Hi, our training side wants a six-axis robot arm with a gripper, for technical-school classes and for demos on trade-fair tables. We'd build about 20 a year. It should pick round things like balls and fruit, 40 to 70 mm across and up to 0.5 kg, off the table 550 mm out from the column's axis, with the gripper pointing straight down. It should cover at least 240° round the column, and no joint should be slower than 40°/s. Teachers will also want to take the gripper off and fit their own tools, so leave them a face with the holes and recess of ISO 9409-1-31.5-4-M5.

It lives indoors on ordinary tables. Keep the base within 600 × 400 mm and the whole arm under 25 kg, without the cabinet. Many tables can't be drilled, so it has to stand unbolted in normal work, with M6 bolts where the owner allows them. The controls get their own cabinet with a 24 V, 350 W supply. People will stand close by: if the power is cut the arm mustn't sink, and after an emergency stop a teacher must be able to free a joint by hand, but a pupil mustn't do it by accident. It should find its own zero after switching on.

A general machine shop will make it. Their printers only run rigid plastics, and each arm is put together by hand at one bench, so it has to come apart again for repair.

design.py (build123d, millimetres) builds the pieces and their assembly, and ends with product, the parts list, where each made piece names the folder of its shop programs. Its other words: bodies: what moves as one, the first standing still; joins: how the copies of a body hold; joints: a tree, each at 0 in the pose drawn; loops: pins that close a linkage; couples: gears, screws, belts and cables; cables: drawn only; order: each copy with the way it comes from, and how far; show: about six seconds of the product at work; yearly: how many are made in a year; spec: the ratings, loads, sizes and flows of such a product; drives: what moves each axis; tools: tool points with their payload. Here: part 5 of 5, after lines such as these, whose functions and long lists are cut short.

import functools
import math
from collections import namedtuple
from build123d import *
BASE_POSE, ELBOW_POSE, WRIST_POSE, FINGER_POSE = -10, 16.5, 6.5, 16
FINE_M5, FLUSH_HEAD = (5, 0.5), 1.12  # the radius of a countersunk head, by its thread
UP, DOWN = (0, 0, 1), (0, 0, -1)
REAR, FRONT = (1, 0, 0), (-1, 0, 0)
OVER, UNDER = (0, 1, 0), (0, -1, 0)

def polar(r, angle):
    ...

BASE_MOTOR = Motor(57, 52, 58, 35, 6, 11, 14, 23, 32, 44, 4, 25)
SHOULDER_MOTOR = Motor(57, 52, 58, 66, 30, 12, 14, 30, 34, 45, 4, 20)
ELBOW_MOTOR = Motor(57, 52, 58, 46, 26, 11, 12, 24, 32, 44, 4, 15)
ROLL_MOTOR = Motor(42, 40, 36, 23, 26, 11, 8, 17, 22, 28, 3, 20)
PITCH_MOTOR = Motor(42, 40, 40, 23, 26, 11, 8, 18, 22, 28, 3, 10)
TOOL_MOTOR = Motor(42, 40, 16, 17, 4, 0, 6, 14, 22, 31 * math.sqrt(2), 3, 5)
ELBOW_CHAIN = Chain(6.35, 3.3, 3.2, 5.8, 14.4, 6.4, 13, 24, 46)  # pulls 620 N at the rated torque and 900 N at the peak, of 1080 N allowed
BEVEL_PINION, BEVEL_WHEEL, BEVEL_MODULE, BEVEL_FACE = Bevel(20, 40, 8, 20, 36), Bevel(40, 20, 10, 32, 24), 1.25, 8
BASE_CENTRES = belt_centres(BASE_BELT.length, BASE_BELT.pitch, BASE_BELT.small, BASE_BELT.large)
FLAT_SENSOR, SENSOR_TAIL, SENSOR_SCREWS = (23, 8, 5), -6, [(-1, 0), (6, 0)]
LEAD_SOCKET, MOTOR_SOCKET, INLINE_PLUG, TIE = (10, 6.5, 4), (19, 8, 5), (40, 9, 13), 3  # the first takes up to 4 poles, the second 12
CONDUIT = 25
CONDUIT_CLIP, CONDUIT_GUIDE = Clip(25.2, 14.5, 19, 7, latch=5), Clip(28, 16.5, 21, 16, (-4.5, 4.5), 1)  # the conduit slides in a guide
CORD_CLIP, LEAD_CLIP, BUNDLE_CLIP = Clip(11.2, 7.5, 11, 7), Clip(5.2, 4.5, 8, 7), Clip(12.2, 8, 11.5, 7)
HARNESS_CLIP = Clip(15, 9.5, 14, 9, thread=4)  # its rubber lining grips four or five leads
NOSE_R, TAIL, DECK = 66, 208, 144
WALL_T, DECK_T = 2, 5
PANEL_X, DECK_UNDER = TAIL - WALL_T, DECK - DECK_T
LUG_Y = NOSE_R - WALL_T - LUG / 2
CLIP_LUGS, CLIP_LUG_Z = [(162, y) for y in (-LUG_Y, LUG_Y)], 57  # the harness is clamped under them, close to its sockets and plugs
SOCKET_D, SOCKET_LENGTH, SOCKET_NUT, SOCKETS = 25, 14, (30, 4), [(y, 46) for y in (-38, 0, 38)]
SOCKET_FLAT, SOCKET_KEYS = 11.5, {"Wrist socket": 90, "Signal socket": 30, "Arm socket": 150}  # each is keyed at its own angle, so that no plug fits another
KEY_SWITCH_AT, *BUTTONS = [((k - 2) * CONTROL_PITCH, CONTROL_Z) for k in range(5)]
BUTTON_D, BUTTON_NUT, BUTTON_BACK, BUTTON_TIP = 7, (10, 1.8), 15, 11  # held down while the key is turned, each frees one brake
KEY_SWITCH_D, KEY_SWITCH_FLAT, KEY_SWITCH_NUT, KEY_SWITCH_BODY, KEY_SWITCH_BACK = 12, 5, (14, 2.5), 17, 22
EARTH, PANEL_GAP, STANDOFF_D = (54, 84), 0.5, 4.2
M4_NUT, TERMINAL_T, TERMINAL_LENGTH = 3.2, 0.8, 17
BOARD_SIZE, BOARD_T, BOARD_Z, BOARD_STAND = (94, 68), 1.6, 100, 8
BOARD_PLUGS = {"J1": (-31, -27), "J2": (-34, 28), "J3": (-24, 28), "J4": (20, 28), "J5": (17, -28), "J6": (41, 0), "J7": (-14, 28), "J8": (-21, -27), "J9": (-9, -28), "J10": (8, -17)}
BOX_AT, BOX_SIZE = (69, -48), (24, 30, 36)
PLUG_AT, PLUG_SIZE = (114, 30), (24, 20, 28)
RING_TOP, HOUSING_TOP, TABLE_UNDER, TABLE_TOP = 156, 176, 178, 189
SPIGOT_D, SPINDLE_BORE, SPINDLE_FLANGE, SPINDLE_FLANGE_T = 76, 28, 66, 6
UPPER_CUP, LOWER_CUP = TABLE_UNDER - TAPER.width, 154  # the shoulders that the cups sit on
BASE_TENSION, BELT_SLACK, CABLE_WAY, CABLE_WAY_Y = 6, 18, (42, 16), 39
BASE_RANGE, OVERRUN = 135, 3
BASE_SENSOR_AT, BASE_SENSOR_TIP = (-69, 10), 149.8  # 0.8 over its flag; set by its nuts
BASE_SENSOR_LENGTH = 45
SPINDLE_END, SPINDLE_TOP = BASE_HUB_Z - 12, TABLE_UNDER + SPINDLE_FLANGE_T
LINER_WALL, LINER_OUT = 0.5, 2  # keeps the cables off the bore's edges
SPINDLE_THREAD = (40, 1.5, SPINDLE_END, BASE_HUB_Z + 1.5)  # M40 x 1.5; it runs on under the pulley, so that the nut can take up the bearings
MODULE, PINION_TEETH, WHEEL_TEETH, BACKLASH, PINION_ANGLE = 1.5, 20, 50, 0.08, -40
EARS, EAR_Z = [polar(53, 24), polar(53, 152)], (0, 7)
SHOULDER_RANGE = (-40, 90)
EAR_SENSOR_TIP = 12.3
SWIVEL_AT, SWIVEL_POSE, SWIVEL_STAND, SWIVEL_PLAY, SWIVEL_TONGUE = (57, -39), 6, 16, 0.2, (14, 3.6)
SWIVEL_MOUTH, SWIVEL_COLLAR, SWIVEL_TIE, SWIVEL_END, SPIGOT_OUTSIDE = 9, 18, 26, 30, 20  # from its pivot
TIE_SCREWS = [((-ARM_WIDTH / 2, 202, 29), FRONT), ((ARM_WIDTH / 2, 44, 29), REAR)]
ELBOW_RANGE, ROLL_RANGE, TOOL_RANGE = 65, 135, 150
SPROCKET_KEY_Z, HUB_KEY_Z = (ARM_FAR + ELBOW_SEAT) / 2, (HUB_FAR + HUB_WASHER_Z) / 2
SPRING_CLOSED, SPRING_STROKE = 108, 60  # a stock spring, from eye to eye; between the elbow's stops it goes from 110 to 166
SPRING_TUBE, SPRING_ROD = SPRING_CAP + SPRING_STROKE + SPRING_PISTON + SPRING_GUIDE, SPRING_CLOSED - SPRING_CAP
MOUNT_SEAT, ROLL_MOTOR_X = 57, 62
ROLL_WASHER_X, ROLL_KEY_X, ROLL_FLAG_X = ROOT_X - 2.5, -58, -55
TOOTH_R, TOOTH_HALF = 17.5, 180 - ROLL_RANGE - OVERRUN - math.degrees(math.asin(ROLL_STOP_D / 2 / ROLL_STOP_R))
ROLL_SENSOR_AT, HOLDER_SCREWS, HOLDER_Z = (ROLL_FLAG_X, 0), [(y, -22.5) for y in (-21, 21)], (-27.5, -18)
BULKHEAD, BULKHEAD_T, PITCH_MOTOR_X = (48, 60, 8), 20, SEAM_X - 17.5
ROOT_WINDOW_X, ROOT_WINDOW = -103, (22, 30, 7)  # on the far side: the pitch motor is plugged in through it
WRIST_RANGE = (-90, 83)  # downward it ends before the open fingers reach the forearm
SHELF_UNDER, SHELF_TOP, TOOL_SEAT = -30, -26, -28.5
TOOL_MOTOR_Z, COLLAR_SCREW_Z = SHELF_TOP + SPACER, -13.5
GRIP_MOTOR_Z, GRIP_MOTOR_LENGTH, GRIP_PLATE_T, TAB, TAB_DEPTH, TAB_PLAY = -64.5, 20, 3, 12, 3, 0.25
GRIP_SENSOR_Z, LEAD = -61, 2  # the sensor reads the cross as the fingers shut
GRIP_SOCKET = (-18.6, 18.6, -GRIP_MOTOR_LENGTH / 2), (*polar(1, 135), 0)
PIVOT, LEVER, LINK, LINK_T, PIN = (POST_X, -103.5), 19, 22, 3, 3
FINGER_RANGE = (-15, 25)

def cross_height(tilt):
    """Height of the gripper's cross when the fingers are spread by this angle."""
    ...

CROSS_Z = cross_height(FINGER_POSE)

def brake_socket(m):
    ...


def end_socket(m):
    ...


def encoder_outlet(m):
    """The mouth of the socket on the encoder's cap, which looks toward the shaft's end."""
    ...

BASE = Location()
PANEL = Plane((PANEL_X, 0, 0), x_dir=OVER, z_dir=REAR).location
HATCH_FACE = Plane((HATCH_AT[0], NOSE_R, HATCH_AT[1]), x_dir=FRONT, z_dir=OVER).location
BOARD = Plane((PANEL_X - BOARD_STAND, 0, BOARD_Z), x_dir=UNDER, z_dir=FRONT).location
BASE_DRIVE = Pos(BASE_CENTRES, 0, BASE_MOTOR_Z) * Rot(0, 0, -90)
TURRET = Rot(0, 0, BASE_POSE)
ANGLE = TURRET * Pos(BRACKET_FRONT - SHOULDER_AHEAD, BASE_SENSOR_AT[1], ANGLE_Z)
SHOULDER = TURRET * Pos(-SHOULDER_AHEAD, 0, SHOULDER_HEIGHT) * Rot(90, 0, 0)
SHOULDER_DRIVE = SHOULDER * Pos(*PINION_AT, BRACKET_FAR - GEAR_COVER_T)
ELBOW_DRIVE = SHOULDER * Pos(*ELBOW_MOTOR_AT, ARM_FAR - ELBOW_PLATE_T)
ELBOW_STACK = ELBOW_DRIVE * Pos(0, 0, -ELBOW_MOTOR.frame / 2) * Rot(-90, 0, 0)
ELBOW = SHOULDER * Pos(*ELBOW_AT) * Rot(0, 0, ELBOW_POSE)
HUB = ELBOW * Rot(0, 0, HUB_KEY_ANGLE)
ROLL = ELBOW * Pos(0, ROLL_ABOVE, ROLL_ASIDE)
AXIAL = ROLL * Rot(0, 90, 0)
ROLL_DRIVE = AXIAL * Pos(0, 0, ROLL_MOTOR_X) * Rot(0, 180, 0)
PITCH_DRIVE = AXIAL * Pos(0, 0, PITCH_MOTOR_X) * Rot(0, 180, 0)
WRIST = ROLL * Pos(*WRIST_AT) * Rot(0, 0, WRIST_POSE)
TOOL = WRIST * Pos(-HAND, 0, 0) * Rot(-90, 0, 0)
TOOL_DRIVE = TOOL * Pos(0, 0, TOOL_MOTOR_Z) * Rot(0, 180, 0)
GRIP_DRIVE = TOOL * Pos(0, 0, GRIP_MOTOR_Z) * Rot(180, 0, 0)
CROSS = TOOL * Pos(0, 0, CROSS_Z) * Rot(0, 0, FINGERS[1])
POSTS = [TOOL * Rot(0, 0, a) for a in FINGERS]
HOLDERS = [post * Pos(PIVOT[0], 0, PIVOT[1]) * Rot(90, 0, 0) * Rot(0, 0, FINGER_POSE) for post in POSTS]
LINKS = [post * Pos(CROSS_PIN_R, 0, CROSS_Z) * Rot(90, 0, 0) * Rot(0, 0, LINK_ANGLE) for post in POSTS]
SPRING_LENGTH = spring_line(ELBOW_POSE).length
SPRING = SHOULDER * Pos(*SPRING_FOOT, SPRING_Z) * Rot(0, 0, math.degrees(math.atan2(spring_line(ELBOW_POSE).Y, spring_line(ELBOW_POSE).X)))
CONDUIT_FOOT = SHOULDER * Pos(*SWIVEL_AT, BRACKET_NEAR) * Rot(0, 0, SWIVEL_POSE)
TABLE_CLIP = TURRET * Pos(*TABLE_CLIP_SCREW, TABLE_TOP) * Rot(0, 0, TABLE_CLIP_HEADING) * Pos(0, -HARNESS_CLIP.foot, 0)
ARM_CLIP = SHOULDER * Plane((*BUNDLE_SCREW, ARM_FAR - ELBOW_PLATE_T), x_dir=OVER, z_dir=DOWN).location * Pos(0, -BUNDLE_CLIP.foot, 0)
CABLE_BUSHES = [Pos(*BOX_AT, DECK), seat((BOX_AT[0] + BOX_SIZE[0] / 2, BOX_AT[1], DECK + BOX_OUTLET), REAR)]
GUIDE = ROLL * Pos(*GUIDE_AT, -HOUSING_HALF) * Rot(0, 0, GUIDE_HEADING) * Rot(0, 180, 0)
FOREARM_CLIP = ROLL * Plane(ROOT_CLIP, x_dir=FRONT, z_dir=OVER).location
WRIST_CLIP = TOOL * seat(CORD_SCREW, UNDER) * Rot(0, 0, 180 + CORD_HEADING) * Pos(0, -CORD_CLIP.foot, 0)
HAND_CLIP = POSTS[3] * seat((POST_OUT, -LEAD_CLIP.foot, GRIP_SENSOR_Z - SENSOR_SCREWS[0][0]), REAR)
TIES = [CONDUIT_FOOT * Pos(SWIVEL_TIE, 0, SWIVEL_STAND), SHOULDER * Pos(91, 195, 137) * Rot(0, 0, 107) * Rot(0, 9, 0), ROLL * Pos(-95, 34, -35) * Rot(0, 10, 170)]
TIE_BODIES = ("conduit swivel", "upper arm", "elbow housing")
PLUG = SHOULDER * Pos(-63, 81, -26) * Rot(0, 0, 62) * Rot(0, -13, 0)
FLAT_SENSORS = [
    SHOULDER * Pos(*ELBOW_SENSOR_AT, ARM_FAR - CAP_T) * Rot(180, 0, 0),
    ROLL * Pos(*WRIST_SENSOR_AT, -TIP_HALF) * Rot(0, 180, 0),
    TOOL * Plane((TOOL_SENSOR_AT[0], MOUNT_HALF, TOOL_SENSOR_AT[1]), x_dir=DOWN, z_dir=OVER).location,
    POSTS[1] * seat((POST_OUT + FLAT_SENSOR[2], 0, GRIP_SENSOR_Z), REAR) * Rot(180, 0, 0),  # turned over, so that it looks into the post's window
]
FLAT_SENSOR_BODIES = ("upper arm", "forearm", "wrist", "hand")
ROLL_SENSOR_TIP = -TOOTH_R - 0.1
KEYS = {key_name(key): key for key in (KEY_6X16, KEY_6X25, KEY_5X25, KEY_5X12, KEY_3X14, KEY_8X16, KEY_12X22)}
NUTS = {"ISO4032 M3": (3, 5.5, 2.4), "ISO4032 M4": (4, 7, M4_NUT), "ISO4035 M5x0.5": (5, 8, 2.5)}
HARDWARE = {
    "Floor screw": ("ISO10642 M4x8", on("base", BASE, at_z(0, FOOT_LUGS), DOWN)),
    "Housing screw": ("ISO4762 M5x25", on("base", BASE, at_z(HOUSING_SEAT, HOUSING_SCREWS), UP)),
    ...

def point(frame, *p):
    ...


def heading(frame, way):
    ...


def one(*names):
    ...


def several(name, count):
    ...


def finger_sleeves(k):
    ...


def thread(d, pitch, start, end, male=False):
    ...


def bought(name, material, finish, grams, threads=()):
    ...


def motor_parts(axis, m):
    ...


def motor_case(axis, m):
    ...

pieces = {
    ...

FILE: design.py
    "Cable bush": bought("push-in rubber grommet 9 x 5", "rubber", "black rubber", 0.5),
    "Inline plug": bought("keyed inline plug and socket, 2 poles, 3 A", "PA6", "black plastic", 4),
    "Conduit clip": bought("latching nylon clip for conduit 25", "PA6", "black plastic", 2),
    "Conduit swivel": bought("split nylon end fitting for conduit 25, with a swivel eye and a rubber strain-relief insert", "PA6", "#b4b6ba plastic", 7),
    "Harness clip": bought("rubber-lined steel P-clip 15 x 9, DIN 3016", "steel", "black rubber", 7),
    "Bundle clip": bought("nylon P-clip 12", "PA6", "black plastic", 1),
    "Conduit guide": bought("flared nylon guide for sliding conduit 25, bore 28", "PA6", "black plastic", 4),
    "Cord clip": bought("nylon P-clip 11", "PA6", "black plastic", 1),
    "Lead clip": bought("nylon P-clip 5", "PA6", "black plastic", 0.5),
}
pieces["Shoulder bracket"]["threads"] = [thread(*FINE_M5, (x, y, EAR_Z[1]), (x, y, EAR_Z[0])) for x, y in EARS]
pieces["Sensor holder"]["threads"] = [thread(*FINE_M5, *((r, 0, ROLL_FLAG_X) for r in (-HOLDER_Z[0], TOOTH_R)))]
pieces["Upper arm"]["threads"] = [thread(3, 0.5, p, Vector(p) - Vector(way) * 4.5) for p, way in TIE_SCREWS]
pieces["Spindle"]["threads"] = [thread(*SPINDLE_THREAD[:2], (0, 0, SPINDLE_THREAD[2]), (0, 0, SPINDLE_THREAD[3]), True)]

bodies = {
    "base": one("Floor plate"),
    "turntable": [*one("Spindle", "Cable liner", "Turntable", "Spindle pulley", "Tab washer", "Locknut", "Shoulder wave spring", "Sensor angle", "Base sensor", "Shoulder bracket", "Gear cover", "Pinion bush", "Harness clip-3", "Swivel screw"), *several("Base bearing cone", 2),
                  *several("Shoulder bearing outer", 2), *several("Barrel sensor", 2), *motor_case("Shoulder", SHOULDER_MOTOR)],
    "upper arm": [*one("Upper arm", "Shoulder shaft", "Shoulder wheel", "Shoulder disc", "Disc washer", "Large end washer", "Arm cover", "Elbow motor plate", "Elbow cap", "Elbow wave spring", "Elbow chain", "Spring foot screw", "Spring spacer", "Flat sensor", "Inline plug", "Bundle clip"),
                  *several("Shoulder bearing inner", 2), *several("Elbow bearing outer", 2), *motor_case("Elbow", ELBOW_MOTOR)],
    "elbow housing": [*one("Elbow housing", "Elbow shaft", "Elbow hub", "Elbow sprocket", "Elbow flag", "Flag washer", "End washer", "Roll wave spring", "Spring lug", "Spring crank screw", "Roll motor mount", "Sensor holder", "Barrel sensor-3", "Conduit guide"),
                      *several("Fitted screw", 2), *several("Elbow bearing inner", 2), *several("Roll bearing outer", 2), *motor_case("Roll", ROLL_MOTOR)],
    "forearm": [*one("Forearm root", "Forearm tip", "Tip cover", "Roll shaft", "Roll flange", "Roll coupling", "Roll gearbox output", "End washer-2", "Clamp ring", "Pitch motor mount", "Wrist wave spring", "Flat sensor-2", "Conduit clip"),
                *several("Root sleeve", 4), *several("Shell sleeve", 4), *several("Roll bearing inner", 2), *several("Wrist bearing outer", 2), *motor_case("Pitch", PITCH_MOTOR)],
    "wrist": [*one("Wrist bracket", "Far cheek", "Wrist shaft", "Wrist sleeve", "Bevel wheel", "Tool mount", "Tool bearing outer", "Bearing cap", "Cord clip", "Front sensor"),
              *several("Wrist bearing inner", 2), *several("Brass spacer", 4), *motor_case("Tool", TOOL_MOTOR)],
    "hand": [*one("Palm plate", "Tool flange", "Tool collar", "Tool bearing inner", "Tool gearbox output", "Grip motor plate", "Grip stator", "Flat sensor-3", "Lead clip"), *several("Sensor post", 2), *several("Gripper post", 2)],
    "cross": one("Gripper cross", "Lead nut"),
    "lead screw": one("Lead screw"),
    **{f"finger {k}": [f"Finger holder-{k}", f"Finger-{k}", *finger_sleeves(k)] for k in range(1, 5)},
    **{f"link {k}": [f"Finger link-{k}"] for k in range(1, 5)},
    "conduit swivel": one("Conduit swivel"),
    "spring tube": one("Gas spring tube"),
    "spring rod": one("Gas spring rod"),
    "base output": one("Base gearbox output", "Base motor pulley"),
    "shoulder output": one("Shoulder gearbox output", "Shoulder pinion"),
    "elbow output": one("Elbow gearbox output", "Motor sprocket"),
    "pitch output": one("Pitch gearbox output", "Bevel pinion"),
    **{f"{axis.lower()} rotor": one(f"{axis} rotor") for axis in ("Base", "Shoulder", "Elbow", "Roll", "Pitch", "Tool")},
}
for name, (_, copies) in HARDWARE.items():
    for k, (body, _) in enumerate(copies, 1):
        bodies[body].append(f"{name}-{k}")


def hinge(name, on, moves, frame, z=0, limits=None, pose=0):
    return {"name": name, "type": "hinge", "on": on, "moves": moves, "at": point(frame, 0, 0, z), "axis": heading(frame, UP), **({"range": [v - pose for v in limits]} if limits else {})}


def both_ways(angle):
    return -angle, angle


GRIP_SHUT, GRIP_OPEN = (round(cross_height(tilt) - CROSS_Z, 1) for tilt in FINGER_RANGE)
joints = [
    hinge("base", "base", "turntable", TURRET, UPPER_CUP, both_ways(BASE_RANGE), BASE_POSE),
    hinge("shoulder", "turntable", "upper arm", SHOULDER, 0, SHOULDER_RANGE),
    hinge("elbow", "upper arm", "elbow housing", ELBOW, SPROCKET_KEY_Z, both_ways(ELBOW_RANGE), ELBOW_POSE),
    hinge("roll", "elbow housing", "forearm", AXIAL, 0, both_ways(ROLL_RANGE)),
    hinge("pitch", "forearm", "wrist", WRIST, 0, WRIST_RANGE, WRIST_POSE),
    hinge("tool roll", "wrist", "hand", TOOL, TOOL_SEAT, both_ways(TOOL_RANGE)),
    {"name": "grip", "type": "slide", "on": "hand", "moves": "cross", "at": point(CROSS, 0, 0, 0), "axis": heading(TOOL, UP), "range": [GRIP_OPEN, GRIP_SHUT]},
    {**hinge("lead screw", "hand", "lead screw", TOOL, GRIP_MOTOR_Z), "holds_by": one("Lead screw", "Lead nut")},  # the thread locks itself
    *(hinge(f"finger {k}", "hand", f"finger {k}", place) for k, place in enumerate(HOLDERS, 1)),
    *(hinge(f"link {k}", "cross", f"link {k}", place) for k, place in enumerate(LINKS, 1)),
    {**hinge("conduit swivel", "turntable", "conduit swivel", CONDUIT_FOOT, SWIVEL_TONGUE[1] / 2), "slack": True},  # it follows the conduit
    hinge("spring foot", "upper arm", "spring tube", SPRING),
    {"name": "spring stroke", "type": "slide", "on": "spring tube", "moves": "spring rod", "at": point(SPRING, SPRING_TUBE, 0, 0), "axis": heading(SPRING, REAR),
     "range": [round(SPRING_CLOSED + out - SPRING_LENGTH, 2) for out in (0, SPRING_STROKE)]},
    hinge("base output", "base", "base output", BASE_DRIVE),
    hinge("base rotor", "base", "base rotor", BASE_DRIVE, -BASE_MOTOR.gearbox),
    hinge("shoulder output", "turntable", "shoulder output", SHOULDER_DRIVE),
    hinge("shoulder rotor", "turntable", "shoulder rotor", SHOULDER_DRIVE, -SHOULDER_MOTOR.gearbox),
    hinge("elbow output", "upper arm", "elbow output", ELBOW_DRIVE),
    hinge("elbow rotor", "upper arm", "elbow rotor", ELBOW_STACK, -ELBOW_MOTOR.gearbox),
    {**hinge("roll rotor", "elbow housing", "roll rotor", AXIAL, ROLL_MOTOR_X + ROLL_MOTOR.gearbox), "holds_by": one("Roll brake", "Roll rotor")},
    hinge("pitch output", "forearm", "pitch output", AXIAL, PITCH_MOTOR_X),
    {**hinge("pitch rotor", "forearm", "pitch rotor", AXIAL, PITCH_MOTOR_X + PITCH_MOTOR.gearbox), "holds_by": one("Pitch brake", "Pitch rotor")},
    hinge("tool rotor", "wrist", "tool rotor", TOOL, TOOL_MOTOR_Z + TOOL_MOTOR.gearbox),
]
loops = [
    *({"between": [f"link {k}", f"finger {k}"], "at": point(place, -LEVER, 0, 0), "axis": heading(place, UP)} for k, place in enumerate(HOLDERS, 1)),
    {"between": ["spring rod", "elbow housing"], "at": point(SPRING, SPRING_LENGTH, 0, 0), "axis": heading(SPRING, UP)},
]


def planetary(axis, m, output):
    return {"follows": f"{axis.lower()} rotor", "drive": output, "ratio": m.ratio, "between": one(f"{axis} rotor", f"{axis} gearbox output"), "unit": True}


couples = [
    {"follows": "base output", "drive": "base", "between": one("Base motor pulley", "Spindle pulley"), "belt": "Base belt-1"},
    {"follows": "shoulder output", "drive": "shoulder", "ratio": -WHEEL_TEETH / PINION_TEETH, "between": one("Shoulder pinion", "Shoulder wheel")},
    {"follows": "elbow output", "drive": "elbow", "ratio": ELBOW_CHAIN.large / ELBOW_CHAIN.small, "between": one("Motor sprocket", "Elbow sprocket"), "belt": "Elbow chain-1"},
    {"follows": "pitch output", "drive": "pitch", "ratio": BEVEL_WHEEL.teeth / BEVEL_PINION.teeth, "between": one("Bevel pinion", "Bevel wheel")},
    planetary("Base", BASE_MOTOR, "base output"), planetary("Shoulder", SHOULDER_MOTOR, "shoulder output"), planetary("Elbow", ELBOW_MOTOR, "elbow output"),
    planetary("Roll", ROLL_MOTOR, "roll"), planetary("Pitch", PITCH_MOTOR, "pitch output"), planetary("Tool", TOOL_MOTOR, "tool roll"),
    {"follows": "lead screw", "drive": "grip", "ratio": -360 / LEAD, "between": one("Lead screw", "Lead nut"), "unit": True},
]


def drive(joint, axis, rated, peak, speed, brake=False):
    return {"joint": joint, "by": one(f"{axis} stator", f"{axis} rotor"), "rated": rated, "peak": peak, "speed": speed, "brake": brake}


drives = [
    # Motor torque x ratio, less losses; the drivers' current limits set the peaks. Axes 1 and 6 carry no weight, and have no brake.
    drive("base", "Base", 12, 16, 60),
    drive("shoulder", "Shoulder", 41, 60, 45, True),  # 2 N m x 50
    drive("elbow", "Elbow", 15, 22, 60, True),  # 1.2 N m x 27.7
    drive("roll", "Roll", 4, 6, 90, True),  # 0.4 N m x 20
    drive("pitch", "Pitch", 4, 5, 90, True),  # 0.4 N m x 20
    drive("tool roll", "Tool", 0.6, 0.8, 120),  # 0.2 N m x 5
    {"joint": "grip", "by": one("Grip stator", "Lead screw"), "rated": 80, "peak": 120, "speed": 10},
]


def copies_of(name):
    return several(name, len(HARDWARE[name][1]))


def pressed(*pairs):
    return [[*one(a, b), "press"] for a, b in pairs]


def bearing_joins(axis, shaft, housing=None, count=2):
    """Every inner ring is pressed on its shaft; of the outer rings, only the first, and only where a housing is named."""
    return pressed(*((copy, shaft) for copy in several(f"{axis} bearing inner", count)), *[(f"{axis} bearing outer", housing)] * bool(housing))


joins = [
    *([copy, "Pedestal wall-1", "weld"] for copy in ("Pedestal top-1", *several("Pedestal lug", 14))),  # TIG, the lugs screwed to their plates as a jig; the outside seam is ground flush
    ["Dust ring-1", "Bearing housing-1", "glue"],
    ["Cable liner-1", "Spindle-1", "glue"],
    *([copy, "Forearm root-1", "glue"] for copy in several("Root sleeve", 4) + several("Shell sleeve", 4)),  # epoxy
    # Retaining compound, beside the key, the screws and the set screw, so that a reversing load can't work them loose.
    ["Shoulder pinion-1", "Shoulder gearbox output-1", "glue"], ["Shoulder disc-1", "Upper arm-1", "glue"], ["Bevel pinion-1", "Pitch gearbox output-1", "glue"],
    ["Roll coupling-1", "Roll shaft-1", "clamp"], ["Roll coupling-1", "Roll gearbox output-1", "clamp"],
    *pressed(*((copy, "Bearing housing") for copy in several("Base bearing cup", 2)), ("Base bearing cone", "Spindle"), *((copy, "Rear panel") for copy in several("Board standoff", 4))),
    *pressed(*((copy, "Pedestal wall") for copy in several("Hatch nut", 4))),
    *bearing_joins("Shoulder", "Shoulder shaft", "Shoulder bracket"), *bearing_joins("Elbow", "Elbow shaft", "Upper arm"), *bearing_joins("Roll", "Roll shaft"),
    *bearing_joins("Wrist", "Wrist shaft"), *bearing_joins("Tool", "Tool flange", "Tool mount", 1),
    *pressed(("Cable bush-1", "Pedestal top"), ("Cable bush-2", "Junction box"), ("Pinion bush", "Shoulder bracket")),
    *pressed(*((copy, host) for name, host in (
        ("Bracket dowel", "Turntable"), ("Base stop pin", "Turntable"), ("Gear cover dowel", "Shoulder bracket"), ("Shoulder stop pin", "Upper arm"), ("Cap dowel", "Upper arm"),
        ("Bulkhead dowel", "Forearm tip"), ("Tip dowel", "Forearm tip"), ("Wrist stop pin", "Tip cover"), ("Tool mount dowel", "Wrist bracket"), ("Flange dowel", "Palm plate"), ("Cross pin", "Gripper cross"),
        ("Elbow stop pin", "Upper arm"), ("Flag dowel", "Elbow shaft"), ("Roll stop pin", "Roll flange"), ("Tool stop pin", "Tool mount"),
    ) for copy in copies_of(name))),
    *pressed(*((copy, f"Finger holder-{k // 2 + 1}") for k, copy in enumerate(copies_of("Finger pin")))),
    *pressed(*((copy, f"Finger-{k}") for k in range(1, 5) for copy in finger_sleeves(k))),
]


def put(names, frame=BASE, way=UP, travel=60):
    return {"put": one(*[names] if isinstance(names, str) else names), "from": heading(frame, way), "travel": travel}


def dodge(names, frame, *moves):
    """A way in of several straight moves, listed from the piece's place outward."""
    return {"put": one(*[names] if isinstance(names, str) else names), "path": [heading(frame, move) for move in moves]}


def bring(group, frame, way, travel):
    return {"put": [f"@{group}"], "from": heading(frame, way), "travel": travel}


def bring_round(group, frame, *moves):
    return {"put": [f"@{group}"], "path": [heading(frame, move) for move in moves]}


def group(name, first, *steps):
    return {"group": name, "steps": [{"put": one(*[first] if isinstance(first, str) else first)}, *steps]}


def fit(*names, only=None):
    """Steps that put small standard parts in, those that come from one side together."""
    steps = []
    for name in names:
        standard, copies = HARDWARE[name]
        sides = {}
        for k, (_, place) in enumerate(copies, 1):
            if only is None or k in only:
                sides.setdefault(tuple(round(v, 4) for v in heading(place, UP)), []).append((f"{name}-{k}", place))
        length = 4 if standard in KEYS or standard in NUTS or "x" not in standard else float(standard.split("x")[-1]) + 2
        steps += [put([copy for copy, _ in side], side[0][1], UP, length) for side in sides.values()]
    return steps


def one_by_one(name, *copies):
    return [step for k in copies for step in fit(name, only=[k])]


def bearing(axis, k):
    return [f"{axis} bearing outer-{k}", f"{axis} bearing inner-{k}"]


def wound(belt):
    return {"put": one(belt), "in_place": "wound"}


order = [
    group("pedestal", "Pedestal wall", put(several("Hatch nut", 4), HATCH_FACE, DOWN, 10), put(several("Pedestal lug", 14), travel=150), put("Pedestal top")),
    {"put": ["@pedestal"]},
    put("Base ring"),
    group("base bearings", "Bearing housing", put("Base bearing cup-1"), put("Base bearing cup-2", way=DOWN), put("Dust ring")),
    bring("base bearings", BASE, UP, 60), *fit("Housing screw"),
    group("spindle", "Spindle", put("Cable liner", travel=95), put("Base bearing cone-1", way=DOWN, travel=85)),
    bring("spindle", BASE, UP, 100), put("Base bearing cone-2", way=DOWN, travel=160), *fit("Spindle key"), *(put(name, way=DOWN, travel=150) for name in ("Spindle pulley", "Tab washer", "Locknut")),
    group("turret", "Turntable", *fit("Bracket dowel", "Base stop pin"), put("Shoulder bracket"), *fit("Bracket screw"), put("Harness clip-3"), *fit("Harness clip screw", only=[3])),
    bring("turret", BASE, UP, 30), *fit("Spindle screw"),
    group("base drive", motor_parts("Base", BASE_MOTOR), put("Base motor plate"), *fit("Base motor screw"), put("Base motor pulley"), put("Base pulley screw", BASE_DRIVE, FRONT, 12)),
    # the motor's pulley rises into the slack belt, and is then drawn back
    wound("Base belt"), bring_round("base drive", BASE, (-BELT_SLACK, 0, 0), (0, 0, -150)), *fit("Motor plate screw"), put(several("Harness clip", 2), way=DOWN), *fit("Harness clip screw", only=[1, 2]),
    group("rear panel", "Rear panel", put(several("Board standoff", 4), PANEL), put(list(SOCKET_KEYS), PANEL), put(several("Socket nut", 3), PANEL, DOWN),
          put(several("Release button", 4), PANEL, DOWN), put(several("Button guard", 4), PANEL), put(several("Button nut", 4), PANEL), put("Key switch", PANEL), put("Key switch nut", PANEL, DOWN),
          *fit("Earth screw"), *fit("Earth nut", only=[1]), put("Earth terminal", PANEL, DOWN, 10), *fit("Earth nut", only=[2]), put("Interface board", BOARD), *fit("Board screw")),
    bring("rear panel", PANEL, UP, 40), *fit("Panel screw"), put("Floor plate", way=DOWN), put("Hatch cover", HATCH_FACE), *fit("Floor screw", "Hatch screw", "Base flag screw"),
    put("Cable bush-1"), put("Junction box"), put("Cable bush-2", way=REAR, travel=10), put("Harness plug"), *fit("Box screw", "Plug screw"),
    put("Sensor angle", ANGLE, FRONT), *fit("Angle screw"), put("Base sensor"), put("Base sensor nut-1", travel=15), dodge("Base sensor nut-2", TURRET, (0, 0, -42), (-30, 0, 0)),
    # shoulder
    put(bearing("Shoulder", 1), SHOULDER, DOWN), put("Pinion bush", SHOULDER, DOWN), put("Shoulder shaft", SHOULDER), dodge("Wheel key", SHOULDER, (5, 0, 0), (0, 0, -30)), put("Shoulder wheel", SHOULDER, DOWN),
    put(bearing("Shoulder", 2), SHOULDER, DOWN), *fit("Gear cover dowel"),
    group("shoulder drive", motor_parts("Shoulder", SHOULDER_MOTOR), put("Shoulder pinion", SHOULDER), put("Gear cover", SHOULDER), *fit("Shoulder motor screw"), put("Shoulder wave spring", SHOULDER)),
    bring("shoulder drive", SHOULDER, DOWN, 40), *fit("Gear cover screw"), dodge("Large end washer", SHOULDER, (0, 0, -10), (-50, 0, 0)), *fit("Wheel end screw"),
    put(several("Barrel sensor", 2), SHOULDER), *fit("Shoulder sensor nut"), *fit("Disc key"), put("Conduit swivel", SHOULDER), put("Swivel screw", SHOULDER),
    # upper arm; the chain is laid round both sprockets on the bench, and goes into its case with them, ahead of the second bearing
    group("elbow drive", "Elbow motor plate", put(motor_parts("Elbow", ELBOW_MOTOR), SHOULDER, DOWN), *fit("Elbow motor screw"), put("Motor sprocket", SHOULDER), put("Sprocket screw", SHOULDER, FRONT, 12),
          put("Bundle clip", ARM_CLIP), *fit("Bundle clip screw"), put("Elbow sprocket", SHOULDER), wound("Elbow chain")),
    group("elbow cap", "Elbow cap", put("Elbow wave spring", SHOULDER), put("Flat sensor-1", SHOULDER, DOWN), *one_by_one("Sensor screw", 1, 2)),
    group("elbow shaft", "Elbow shaft", *fit("Flag dowel")),
    group("upper arm", "Upper arm", *fit("Shoulder stop pin", "Elbow stop pin", "Cap dowel", "Tie nut", "Tie screw"), put("Shoulder disc", SHOULDER), *fit("Disc screw"),
          put(bearing("Elbow", 1), SHOULDER, DOWN), bring("elbow shaft", SHOULDER, UP, 60), dodge("Sprocket key", HUB, (5, 0, 0), (0, 0, -30)), put("Arm cover", SHOULDER, DOWN), *fit("Arm cover screw"),
          bring("elbow drive", SHOULDER, DOWN, 40), put(bearing("Elbow", 2), SHOULDER, DOWN), *fit("Elbow plate bolt", "Elbow plate screw"), bring("elbow cap", SHOULDER, DOWN, 30), *fit("Cap screw"),
          put("Flag washer", SHOULDER, DOWN), put("Elbow flag", SHOULDER, DOWN), *fit("Sprocket end screw", "Hub key"), put("Elbow hub", SHOULDER), put("End washer-1", SHOULDER), *fit("Hub end screw")),
    bring("upper arm", SHOULDER, UP, 110), put("Disc washer", SHOULDER), *fit("Disc end screw"),
    # elbow housing; the coupling's rear screw is tightened last, through the housing, once the wave spring is squeezed
    group("roll drive", "Roll motor mount", put(motor_parts("Roll", ROLL_MOTOR), AXIAL), *fit("Roll motor screw")),
    group("roll cartridge", "Roll shaft", put(bearing("Roll", 1), AXIAL, DOWN), put(bearing("Roll", 2), AXIAL), put("Roll coupling", AXIAL), put("Roll wave spring", AXIAL), bring("roll drive", AXIAL, UP, 40), *fit("Coupling screw")),
    group("roll flange", "Roll flange", *fit("Roll stop pin")),
    group("elbow housing", "Elbow housing", bring("roll cartridge", AXIAL, UP, 150), *(dodge([f"Mount screw-{k}" for k in ks], ROLL, (17, 0, 0), (0, 0, aside)) for ks, aside in (((1, 3), -20), ((2, 4), 20))), *fit("Roll key"), put("Spring lug", ROLL, UNDER), *fit("Lug screw"),
          put("Sensor holder", AXIAL, DOWN), *fit("Holder screw"), bring("roll flange", AXIAL, DOWN, 30), *fit("Roll lock screw"), put("Barrel sensor-3", ROLL, DOWN), put("Roll sensor nut", ROLL, DOWN, 25),
          put("Conduit guide", ROLL, DOWN), *fit("Guide screw"), put("End washer-2", AXIAL, DOWN), *fit("Roll end screw"),
          put(["Gas spring tube", "Gas spring rod"], SHOULDER, DOWN), put("Spring crank screw", SHOULDER, DOWN, 16)),
    bring("elbow housing", SHOULDER, UP, 90), put(several("Fitted screw", 2), SHOULDER, UP, 18), *fit("Cheek screw"), put("Spring spacer", SHOULDER, REAR, 15), put("Spring foot screw", SHOULDER),
    # forearm and wrist
    group("forearm root", "Forearm root", put(several("Root sleeve", 4), AXIAL, UP, 10)),
    bring("forearm root", AXIAL, DOWN, 30), put("Clamp ring", AXIAL, DOWN, 140), put(copies_of("Root screw"), AXIAL, DOWN, 145), put("Conduit clip", ROLL, OVER), *fit("Root clip screw"), dodge("Root clip nut", ROLL, (0, -6, 0), (-40, 0, 0)),
    group("pitch drive", "Pitch motor mount", put(motor_parts("Pitch", PITCH_MOTOR), AXIAL), *fit("Pitch motor screw"), put("Bevel pinion", AXIAL, DOWN), *fit("Pinion screw")),
    group("tip cover", "Tip cover", *fit("Wrist stop pin"), put("Flat sensor-2", ROLL, DOWN), *one_by_one("Sensor screw", 3, 4)),
    group("forearm tip", "Forearm tip", *fit("Tip dowel", "Bulkhead dowel"), put("Wrist wave spring", ROLL, DOWN), put(bearing("Wrist", 1), ROLL, DOWN), put("Wrist shaft", ROLL, travel=70), put("Wrist sleeve", ROLL, DOWN),
          dodge("Wrist key", WRIST, (4, 0, 0), (0, 0, -30)), put("Bevel wheel", ROLL, DOWN), put(bearing("Wrist", 2), ROLL, DOWN), bring("tip cover", ROLL, DOWN, 30), *fit("Tip screw"),
          bring("pitch drive", AXIAL, UP, 45), *fit("Bulkhead screw")),
    bring("forearm tip", AXIAL, DOWN, 100), put(["Shell sleeve-1", "Shell sleeve-2"], AXIAL, OVER, 10), put(["Shell sleeve-3", "Shell sleeve-4"], AXIAL, UNDER, 10), *fit("Shell screw"),
    put("Wrist bracket", WRIST, travel=80), *fit("Wrist screw"), put("Far cheek", WRIST, DOWN), *fit("Fork screw", "Wrist end screw", "Tool mount dowel"),
    # axis 6; the flange is pressed in on the bench, with the inner ring backed from above
    group("tool mount", "Tool mount", *fit("Tool stop pin"), put(bearing("Tool", 1), TOOL), put("Tool flange", TOOL, DOWN, 30), put("Tool collar", TOOL),
          put("Front sensor", TOOL, OVER), *one_by_one("Sensor screw", 5, 6), put("Cord clip", WRIST_CLIP), *fit("Cord clip screw", only=[1])),
    bring("tool mount", TOOL, FRONT, 60), *fit("Tool mount screw"), put("Bearing cap", TOOL), put(several("Brass spacer", 4), TOOL),
    put(motor_parts("Tool", TOOL_MOTOR), TOOL), *fit("Tool motor screw"), put("Collar screw", TOOL, FRONT, 15),
    # gripper
    group("cross", "Gripper cross", put(several("Finger link", 4), TOOL, DOWN), *fit("Cross pin", "Cross flag screw")),
    group("grip drive", ["Grip stator", "Lead screw", "Lead nut"], put("Grip motor plate", TOOL, DOWN), *fit("Grip motor screw"), bring("cross", TOOL, DOWN, 30), *fit("Nut screw"),
          *(put(copy, place, REAR) for copy, place in zip(("Gripper post-1", "Sensor post-1", "Gripper post-2", "Sensor post-2"), POSTS))),
    *(group(f"fin ray {k}", f"Finger-{k}", put(finger_sleeves(k), place, UP, 15)) for k, place in enumerate(HOLDERS, 1)),
    *(group(f"finger {k}", f"Finger holder-{k}", bring(f"fin ray {k}", place, UNDER, 20), *fit("Finger screw", only=[2 * k - 1, 2 * k])) for k, place in enumerate(HOLDERS, 1)),
    group("gripper", "Palm plate", *fit("Flange dowel"), bring("grip drive", TOOL, DOWN, 20), *fit("Post screw"),
          put("Flat sensor-3", POSTS[1], REAR), *one_by_one("Grip sensor screw", 1, 2), put("Lead clip", HAND_CLIP), *fit("Cord clip screw", only=[2]),
          *(step for k in range(1, 5) for step in (bring(f"finger {k}", TOOL, DOWN, 30), *fit("Finger pin", only=[2 * k - 1, 2 * k])))),
    bring("gripper", TOOL, DOWN, 30), put(copies_of("Flange screw"), TOOL, DOWN, 200),  # up between the fingers
    put("Inline plug", PLUG, OVER),  # it is tied to its bundle; the cables go in as their links are closed, which the order leaves out
]


def cable(d, finish, *legs):
    """legs: rows of (body, frame, points). A point is (x, y, z), or (x, y, z, heading) where the cable is held to one."""
    stations = [(body, Vector(point(frame, *p[:3])), p[3:] and Vector(heading(frame, p[3]))) for body, frame, *points in legs for p in points]
    through = []
    for k, (body, here, way) in enumerate(stations):
        behind, ahead = here - stations[max(k - 1, 0)][1], stations[min(k + 1, len(stations) - 1)][1] - here
        if not isinstance(way, Vector):
            way = behind * ahead.length**2 + ahead * behind.length**2 if behind.length and ahead.length else behind + ahead
        through.append([body, [round(v, 2) for v in here], [round(v, 3) for v in way.normalized()]])
    return {"d": d, "finish": finish, "through": through}


def from_socket(name, y=0, z=0):
    across, height = SOCKETS[list(SOCKET_KEYS).index(f"{name} socket")]
    return "base", BASE, (PANEL_X + WALL_T - SOCKET_LENGTH, across + y, height + z, FRONT)


def to_board(plug):
    return "base", BOARD, (*BOARD_PLUGS[plug], BOARD_T, DOWN)


def from_board(plug, *onward):
    return "base", BASE, (*point(BOARD, *BOARD_PLUGS[plug], BOARD_T), FRONT), *onward


def in_ring(d, angle):
    """The place of a lead among those that a lined clip or the swivel grips."""
    return polar((HARNESS_CLIP.bore - d) / 2, angle)


def through_spindle(d, finish, start, side, grip, slot, *legs):
    """Through its clip and past the base motor, then up the bore at its own place in the ring of cables; from the clip on it hangs free, and twists with axis 1."""
    x, y = polar((SPINDLE_BORE - d) / 2 - LINER_WALL - 1, slot)
    aside, above = in_ring(d, grip)
    run = [(along, side * (LUG_Y - HARNESS_CLIP.foot) + aside, CLIP_LUG_Z - HARNESS_CLIP.stand + above, FRONT) for along in (CLIP_LUGS[0][0] + HARNESS_CLIP.width / 2, HARNESS_BEND)]
    return cable(d, finish, start, ("base", BASE, *run), ("base", TURRET, (x, y, SPINDLE_END - 8, UP)), ("turntable", TURRET, (x, y, TABLE_TOP + HARNESS_CLIP.stand - 3 * d, UP)), *legs)


def over_table(d, grip):
    y, z = in_ring(d, grip)
    return "turntable", TABLE_CLIP, (0, y, HARNESS_CLIP.stand + z, REAR)


def at_encoder(body, frame, m):
    return body, frame, (*encoder_outlet(m), DOWN)


def at_brake(body, frame, m):
    return body, frame, (*brake_socket(m), REAR)


def at_motor_end(body, frame, m):
    return body, frame, (*end_socket(m), UP)


def at_flat_sensor(k, way=REAR):
    return FLAT_SENSOR_BODIES[k], FLAT_SENSORS[k], (SENSOR_TAIL, 0, FLAT_SENSOR[2] / 2, way)


def in_clip(body, place, clip, way):
    return body, place, (0, 0, clip.stand, way)


def in_tie(k, way=REAR):
    return TIE_BODIES[k], TIES[k], (0, 0, 0, way)


def tie(body, frame, d, finish):
    """A cable tie, drawn tight round a bundle that runs along x."""
    return cable(TIE, finish, (body, frame, *((0, *polar(d / 2, a), (0, *polar(1, a + 90))) for a in range(0, 361, 90))))


def tie_head(body, frame, angle):
    """The lock of a tie on the conduit, and its cut end."""
    return cable(TIE + 1, DARK, (body, frame, *((0, *polar(CONDUIT / 2 + out, angle)) for out in (0, TIE_HEAD))))


def at_plug(side):
    return "upper arm", PLUG, (side * INLINE_PLUG[0] / 2, 0, 0, REAR)


def into_swivel(d, grip):
    y, z = in_ring(d, grip)
    return "conduit swivel", CONDUIT_FOOT, *((x, y, SWIVEL_STAND + z, REAR) for x in (SWIVEL_MOUTH, SWIVEL_END))


GREY, DARK, CORRUGATED = "#9b9da2 plastic", "black rubber", "#8e9197 plastic"
HARNESS_BEND, TIE_HEAD, BUTTON_FORK = 90, 8, (171, 12, 34)
BUNDLE_FOOT, BUNDLE_TOP, CONDUIT_END, WRAP_END = (-22, -61, -55), (-29, 205, -2), (-205, 51, -12), (-25, -87, -14)
CORD_FORK, LEAD_FORK = (-39, 43, 38), (-19, -43, -77)
CONDUIT_WAY = [
    ("conduit swivel", SHOULDER, (134, -22, 24, (0.84, 0.52, -0.13)), (168, 25, 19, (0.25, 0.97, 0)), (166, 80, 34, (-0.3, 0.83, 0.47)), (137, 116, 82, (-0.46, 0.17, 0.87)), (112, 143, 125, (-0.4, 0.74, 0.54))),
    in_tie(1), ("upper arm", ROLL, (73, -98, 14, (0.3, 0.39, -0.87)), (79, -62, -27, (-0.11, 0.84, -0.53))),
    in_clip("elbow housing", GUIDE, CONDUIT_GUIDE, FRONT), ("elbow housing", ROLL, (-10, 20, -47, (-0.99, -0.04, -0.1)), (-53, 25, -45, (-0.96, 0.22, 0.2))),
    in_tie(2), in_clip("forearm", FOREARM_CLIP, CONDUIT_CLIP, (1, 0.18, 0.13)), ("forearm", ROLL, CONDUIT_END),
]
MAIN_LEAD, WRIST_LEAD, BRAKE_LEAD = 7.5, 6, 3.5  # screened, torsion-rated: 4 x 0.5 mm2 and three pairs; 4 x 0.25 mm2 and three pairs; 2 x 0.25 mm2
# Supply, step drivers and the stop button stand in a cabinet of their own; the cables end at the pedestal's three sockets.
# Motor rail: fused 24 V 14.6 A supply, through the stop contactor, to seven step drivers (closed-loop on axes 1 to 5).
# Logic rail: 24 V 1.5 A, taken ahead of the contactor, through the signal socket to J1 of the interface board, fuse 2 A.
# Stop button, category 1: the drivers ramp down in 0.25 s, so the floor plate stays down. A timed safety relay then opens the brakes' own feed (J8),
# and 0.1 s later, with the brakes in, drops the contactor. When the mains fails, a 24 V 7 Ah battery in the cabinet carries both rails through the same stop, and then the logic rail alone.
# Arm socket, ten poles each: base motor 2.8 A, shoulder motor 3 A and elbow motor 2.8 A, with their encoders.
# Wrist socket, up the conduit: roll and pitch motors 1.7 A with their encoders, tool and grip motors 1 A.
# Brakes, 24 V: the board's MOSFET outputs J2 (shoulder, 0.3 A), J3 (elbow, 0.3 A) and J7 (roll and pitch, 0.15 A each, on one lead of 3 x 0.14 mm2), commanded through the signal socket and J5.
# An 18 V Zener diode across each coil lets it fall in fast. The inline plug lies in the elbow brake's lead.
# Brake release, also after a stop: the logic rail reaches the four guarded buttons (J9) only through the key switch (J10). Each frees one brake while it is held.
# Eight inductive home sensors, 24 V 10 mA each, two of them at the shoulder: J4, through optocouplers, on to the controller's inputs through J5 and the signal socket.
# The white plug on the deck gives a fixture fused 24 V from J6, spliced in the junction box. The frame is earthed on a stud of its own in the rear panel.
# Strain relief: two clips in the pedestal, ahead of every socket and plug; above the spindle, the turntable's clip and the swivel; then a clip on each link.
# Leads that share a wrap or the conduit are drawn as one cable, and end where they enter it; the sensors' plugs lie inside the wraps
cables = [
    # in the pedestal
    cable(4, DARK, from_socket("Signal", 7, -1), ("base", BASE, (175, 19, 59)), to_board("J1")),
    cable(3, DARK, from_socket("Signal", 2, 6), ("base", BASE, (180, 12, 62)), to_board("J8")),
    cable(6, GREY, from_socket("Signal", 3, -7), ("base", BASE, (179, 0, 44), (173, -7, 55), (180, -14, 67)), to_board("J5")),
    cable(3, DARK, from_board("J10", (172, -14, 72), (166, -22, 38), (173, -35, 20), (PANEL_X + WALL_T - KEY_SWITCH_BACK, *KEY_SWITCH_AT, REAR))),
    cable(3, DARK, from_board("J9", (176, 8, 64), BUTTON_FORK, (PANEL_X - BUTTON_BACK, *BUTTONS[2], REAR))),
    *(cable(2, DARK, ("base", BASE, BUTTON_FORK, (177, y * 0.85, 20), (PANEL_X - BUTTON_BACK, y, z, REAR))) for y, z in (*BUTTONS[:2], BUTTONS[3])),
    cable(2.5, "#7da832 plastic", from_socket("Signal", 7, 5), ("base", BASE, (181, 15, 57), (186, 40, 55), (197, 52, 57), (PANEL_X - M4_NUT - TERMINAL_T, EARTH[0], EARTH[1] - TERMINAL_LENGTH, UP))),

    cable(MAIN_LEAD, DARK, from_socket("Arm", -6, 3), ("base", BASE, (172, 23, 52), (157, 7, 43)), at_encoder("base", BASE_DRIVE, BASE_MOTOR)),
    cable(3, DARK, from_board("J6", (160, -39, 102), (BASE_CENTRES, -CABLE_WAY_Y, 116), (94, -42, 119), (*BOX_AT, DECK_UNDER - 2, UP), (*BOX_AT, DECK + 2, UP)),
          ("base", CABLE_BUSHES[1], (0, 0, -6, UP), (0, 0, 2, UP)), ("base", BASE, (101, -30, 153), (PLUG_AT[0], PLUG_AT[1] - PLUG_SIZE[1] / 2, DECK + 8, OVER))),
    # to the shoulder and the elbow, out of the bracket's far side
    through_spindle(MAIN_LEAD, DARK, from_socket("Arm", 3, 4), 1, 0, 160, ("turntable", SHOULDER, (12, -67, -10), (14, -61, -33)), over_table(MAIN_LEAD, 180),
                    ("turntable", SHOULDER, (-5, -51, -66), (2, -10, -98), (34, 2, -138)), at_encoder("turntable", SHOULDER_DRIVE, SHOULDER_MOTOR)),
    through_spindle(BRAKE_LEAD, DARK, from_board("J2", (178, 37, 112), (184, 42, 67)), 1, 90, 70, ("turntable", SHOULDER, (17, -58, -16)), over_table(BRAKE_LEAD, 90), ("turntable", SHOULDER, (8, -55, -69), (4, -40, -110), (-5, -34, -152)),
                    at_brake("turntable", SHOULDER_DRIVE, SHOULDER_MOTOR)),
    through_spindle(MAIN_LEAD, DARK, from_socket("Arm", 0, -4), 1, 180, 208, ("turntable", SHOULDER, (11, -66, -4), (11, -60, -16)), over_table(MAIN_LEAD, 0), ("turntable", SHOULDER, (*BUNDLE_FOOT, FRONT))),
    through_spindle(BRAKE_LEAD, DARK, from_board("J3", (175, 30, 112), (187, 54, 65), (180, 47, 44)), 1, 270, 110, ("turntable", SHOULDER, (15, -60, -19), (14, -60, -27)), over_table(BRAKE_LEAD, 270), ("turntable", SHOULDER, (*BUNDLE_FOOT, FRONT))),
    cable(3, DARK, ("turntable", SHOULDER, (25, -62, 10), (14, -52, -8), (0, -52, -30), (*BUNDLE_FOOT, FRONT))),
    cable(12, DARK, ("turntable", SHOULDER, (*BUNDLE_FOOT, FRONT), (-58, -55, -48), (-77, -37, -41), (-86, -6, -38)), ("upper arm", SHOULDER, (-51, 76, -30), (-34, 139, -10)), in_clip("upper arm", ARM_CLIP, BUNDLE_CLIP, REAR),
          ("upper arm", SHOULDER, (*BUNDLE_TOP, OVER))),
    cable(BRAKE_LEAD, DARK, ("upper arm", SHOULDER, (-80, 23, -38), (-84, 46, -35)), at_plug(-1)),
    cable(BRAKE_LEAD, DARK, at_plug(1), ("upper arm", SHOULDER, (-43, 112, -17))),
    cable(MAIN_LEAD, DARK, ("upper arm", SHOULDER, (*BUNDLE_TOP, OVER), (-14, 239, -11), (6, 245, -34), (14, 225, -57), (12, 180, -59)), at_encoder("upper arm", ELBOW_STACK, ELBOW_MOTOR)),
    cable(BRAKE_LEAD, DARK, ("upper arm", SHOULDER, (*BUNDLE_TOP, OVER), (-27, 220, -13), (-21, 207, -38), (-22, 151, -25), (-36, 104, -24)), at_brake("upper arm", ELBOW_STACK, ELBOW_MOTOR)),
    cable(3, DARK, ("upper arm", SHOULDER, (*BUNDLE_TOP, OVER), (-30, 246, -1)), at_flat_sensor(0)),
    # out of the bracket's near side, into the conduit; the lead of the hand's motors is drawn on through it
    through_spindle(WRIST_LEAD, GREY, from_socket("Wrist", 4, 4), -1, 6, 252, ("turntable", SHOULDER, (19, -54, 17), (37, -39, 31)), into_swivel(WRIST_LEAD, 48)),
    through_spindle(WRIST_LEAD, GREY, from_socket("Wrist", 3, -4), -1, 282, 288, ("turntable", SHOULDER, (24, -58, 18), (42, -46, 32)), into_swivel(WRIST_LEAD, 132)),
    through_spindle(WRIST_LEAD, DARK, from_socket("Wrist", -5, -1), -1, 198, 324, ("turntable", SHOULDER, (29, -57, 15), (46, -46, 26)), into_swivel(WRIST_LEAD, 216), *CONDUIT_WAY),
    through_spindle(BRAKE_LEAD, DARK, from_board("J7", (179, 4, 119), (187, -38, 88), (183, -48, 61)), -1, 144, 353, ("turntable", SHOULDER, (27, -59, 8), (29, -52, 20), (48, -42, 28)), into_swivel(BRAKE_LEAD, 270)),
    through_spindle(WRIST_LEAD, DARK, from_board("J4", (178, -21, 110, DOWN), (185, -42, 71, DOWN)), -1, 90, 22, ("turntable", SHOULDER, (23, -61, 4), (25, -51, 18), (30, -47, 24)), into_swivel(WRIST_LEAD, 324)),
    # the sensors at the shoulder
    cable(9, DARK, ("turntable", SHOULDER, (-52, -4, 0), (-54, -29, 4), (-48, -48, 16), (-33, -58, 36), (-7, -60, 52), (23, -60, 52), (44, -55, 44), (58, -48, 37))),
    cable(3, DARK, ("turntable", SHOULDER, (*EARS[1], EAR_SENSOR_TIP - 25, DOWN), (-48, 13, -27), (-50, -4, -16), (-52, -4, 0))),
    cable(3, DARK, ("turntable", TURRET, (*BASE_SENSOR_AT, BASE_SENSOR_TIP + BASE_SENSOR_LENGTH, UP)), ("turntable", SHOULDER, (-51, -30, -10), (-51.5, -12, -9), (-52, -4, 0))),
    cable(3, DARK, ("turntable", SHOULDER, (*EARS[0], EAR_SENSOR_TIP - 25, DOWN), (60, 14, -25), (70, 7, -16))),
    cable(7, DARK, ("turntable", SHOULDER, (68, 8, -17), (84, -4, -12), (99, -22, -6), (106, -40, 4), (103, -58, 18), (95, -68, 28))),
    cable(3, DARK, ("turntable", SHOULDER, (96, -67, 27), (80, -68, 31), (62, -65, 37), (44, -55, 44))),
    # the conduit, and what leaves it at the top of its loop; its corrugations and the turns of the spiral wrap are left smooth
    # From the swivel to the forearm's clip it is 790 long. At bends of three diameters, the worst pose of shoulder, elbow and roll together takes 775.
    # It slides up to 57 in the housing's guide as the forearm rolls, and its ties hold nothing to the links; they are drawn fixed
    cable(CONDUIT, CORRUGATED, ("conduit swivel", CONDUIT_FOOT, (SWIVEL_COLLAR, 0, SWIVEL_STAND, REAR)), *CONDUIT_WAY),
    cable(12, DARK, ("upper arm", SHOULDER, (91, 187, 138), (76, 203, 140), (67, 226, 135)), ("upper arm", ROLL, (48, -98, 43)), ("elbow housing", ROLL, (60, -34, -22))),
    cable(WRIST_LEAD, DARK, ("elbow housing", ROLL, (50, -95, 40), (79, -76, 10), (86, -46, -11), (79, 1, -29), (89, 25, -14), (104, 27, -3), (124, 26, -1)), at_encoder("elbow housing", ROLL_DRIVE, ROLL_MOTOR)),
    cable(3, DARK, ("elbow housing", ROLL, (58, -42, -17), (54, -29, -30), (54, -10, -30), (51, 13, -30), (35, 23, -30), (2, 16, -31), (-20, 3, -37), (-37, 0, -55), (-46, 0, -55), (*ROLL_SENSOR_AT, ROLL_SENSOR_TIP - 25, UP))),
    *(tie(body, place, CONDUIT, DARK) for body, place in zip(TIE_BODIES, TIES)),
    tie_head(TIE_BODIES[0], TIES[0], 0), tie_head(TIE_BODIES[1], TIES[1], 20),
    tie("upper arm", PLUG * Pos(0, -5, 0), 22, "white plastic"),
    # forearm, wrist and hand; plain leads in spiral wrap. The bow over axis 5 is 197 long, and needs 191 at the end of the range.
    # The service loop of axis 6 hangs toward the near side, 209 from clip to clip. Wound round the hand to either end of the range it needs 174
    cable(WRIST_LEAD + 0.5, DARK, ("forearm", ROLL, (-203, 55, -12), (-207, 65, -15), (-220, 79, -28), (-229, 77, -43), (-237, 42, -59), (-205, 15, -48), (-162, 5, -35), (-117, 0, -48, REAR), (ROOT_WINDOW_X + 6, 0, -28, UP)),
          at_motor_end("forearm", PITCH_DRIVE, PITCH_MOTOR)),
    cable(3, DARK, ("forearm", ROLL, (-203, 47, -15), (-211, 43, -26), (-208, 31, -33)), at_flat_sensor(1)),
    cable(11, DARK, ("forearm", ROLL, (*CONDUIT_END, (-0.77, 0, 0.63)), (-219, 51, 21, (-0.1, 0, 1)), (-229, 51, 56, (-0.6, 0, 0.8))),
          ("wrist", WRIST, (-8, 51, 65, (-0.87, -0.07, -0.48)), (*CORD_FORK, (-0.81, -0.19, -0.56))), in_clip("wrist", WRIST_CLIP, CORD_CLIP, REAR),
          ("wrist", TOOL, (2, -27, 12), (-19, -31, -2), (-31, -56, -13)), ("hand", TOOL, WRAP_END)),
    cable(3, DARK, ("wrist", WRIST, CORD_FORK, (-54, 47, 20), (-70, 46, 4)), at_motor_end("wrist", TOOL_DRIVE, TOOL_MOTOR)),
    cable(3, DARK, ("wrist", WRIST, CORD_FORK, (-48, 42, 10), (-57, 35, -23), (-59, 15, -27)), at_flat_sensor(2)),
    cable(5, DARK, ("hand", TOOL, WRAP_END, (-12, -94, -16), (2, -85, -25), (5, -66, -31), (-1, -52, -38)), in_clip("hand", HAND_CLIP, LEAD_CLIP, REAR), ("hand", TOOL, LEAD_FORK)),
    cable(4, DARK, ("hand", TOOL, LEAD_FORK, (-25, -37, -67)), ("hand", GRIP_DRIVE, (*GRIP_SOCKET[0], tuple(-v for v in GRIP_SOCKET[1])))),
    cable(2.5, DARK, ("hand", TOOL, LEAD_FORK, (-31, -30, -59), (-28, -11, -51), (-32, 13, -55), (-32, 36, -51), (-7, 43, -44)), at_flat_sensor(3)),
]

product = {
    "name": "Six-axis stepper arm with a four-finger gripper",
    "yearly": 20,
    "pieces": pieces,
    "bodies": bodies,
    "joins": joins,
    "joints": joints,
    "loops": loops,
    "couples": couples,
    "drives": drives,
    "tools": [{"on": "Palm plate-1", "at": point(TOOL, 0, 0, -144), "payload_kg": 0.5}],
    "cables": cables,
    "order": order,
    "show": [
        {"move": {"base": -35, "shoulder": 58, "elbow": -24, "pitch": -57, "tool roll": 45, "grip": GRIP_OPEN, "conduit swivel": 40}, "seconds": 1.5},
        {"move": {"grip": GRIP_SHUT - 4}, "seconds": 0.9},
        {"move": {"base": 20, "shoulder": 0, "elbow": -35, "roll": 70, "pitch": 20, "tool roll": -60, "conduit swivel": 0}, "seconds": 1.5},
        {"move": {"base": 105, "shoulder": 45, "elbow": -10, "roll": 0, "pitch": -58, "tool roll": -110, "conduit swivel": 30}, "seconds": 1.5},
        {"move": {"grip": GRIP_OPEN}, "seconds": 0.9},
        {"move": {"base": 0, "shoulder": 0, "elbow": 0, "pitch": 0, "tool roll": 0, "grip": 0, "conduit swivel": 0}, "seconds": 1.8},
    ],
    "spec": {"grams": 24700, "volts": 24, "watts": 350},
}
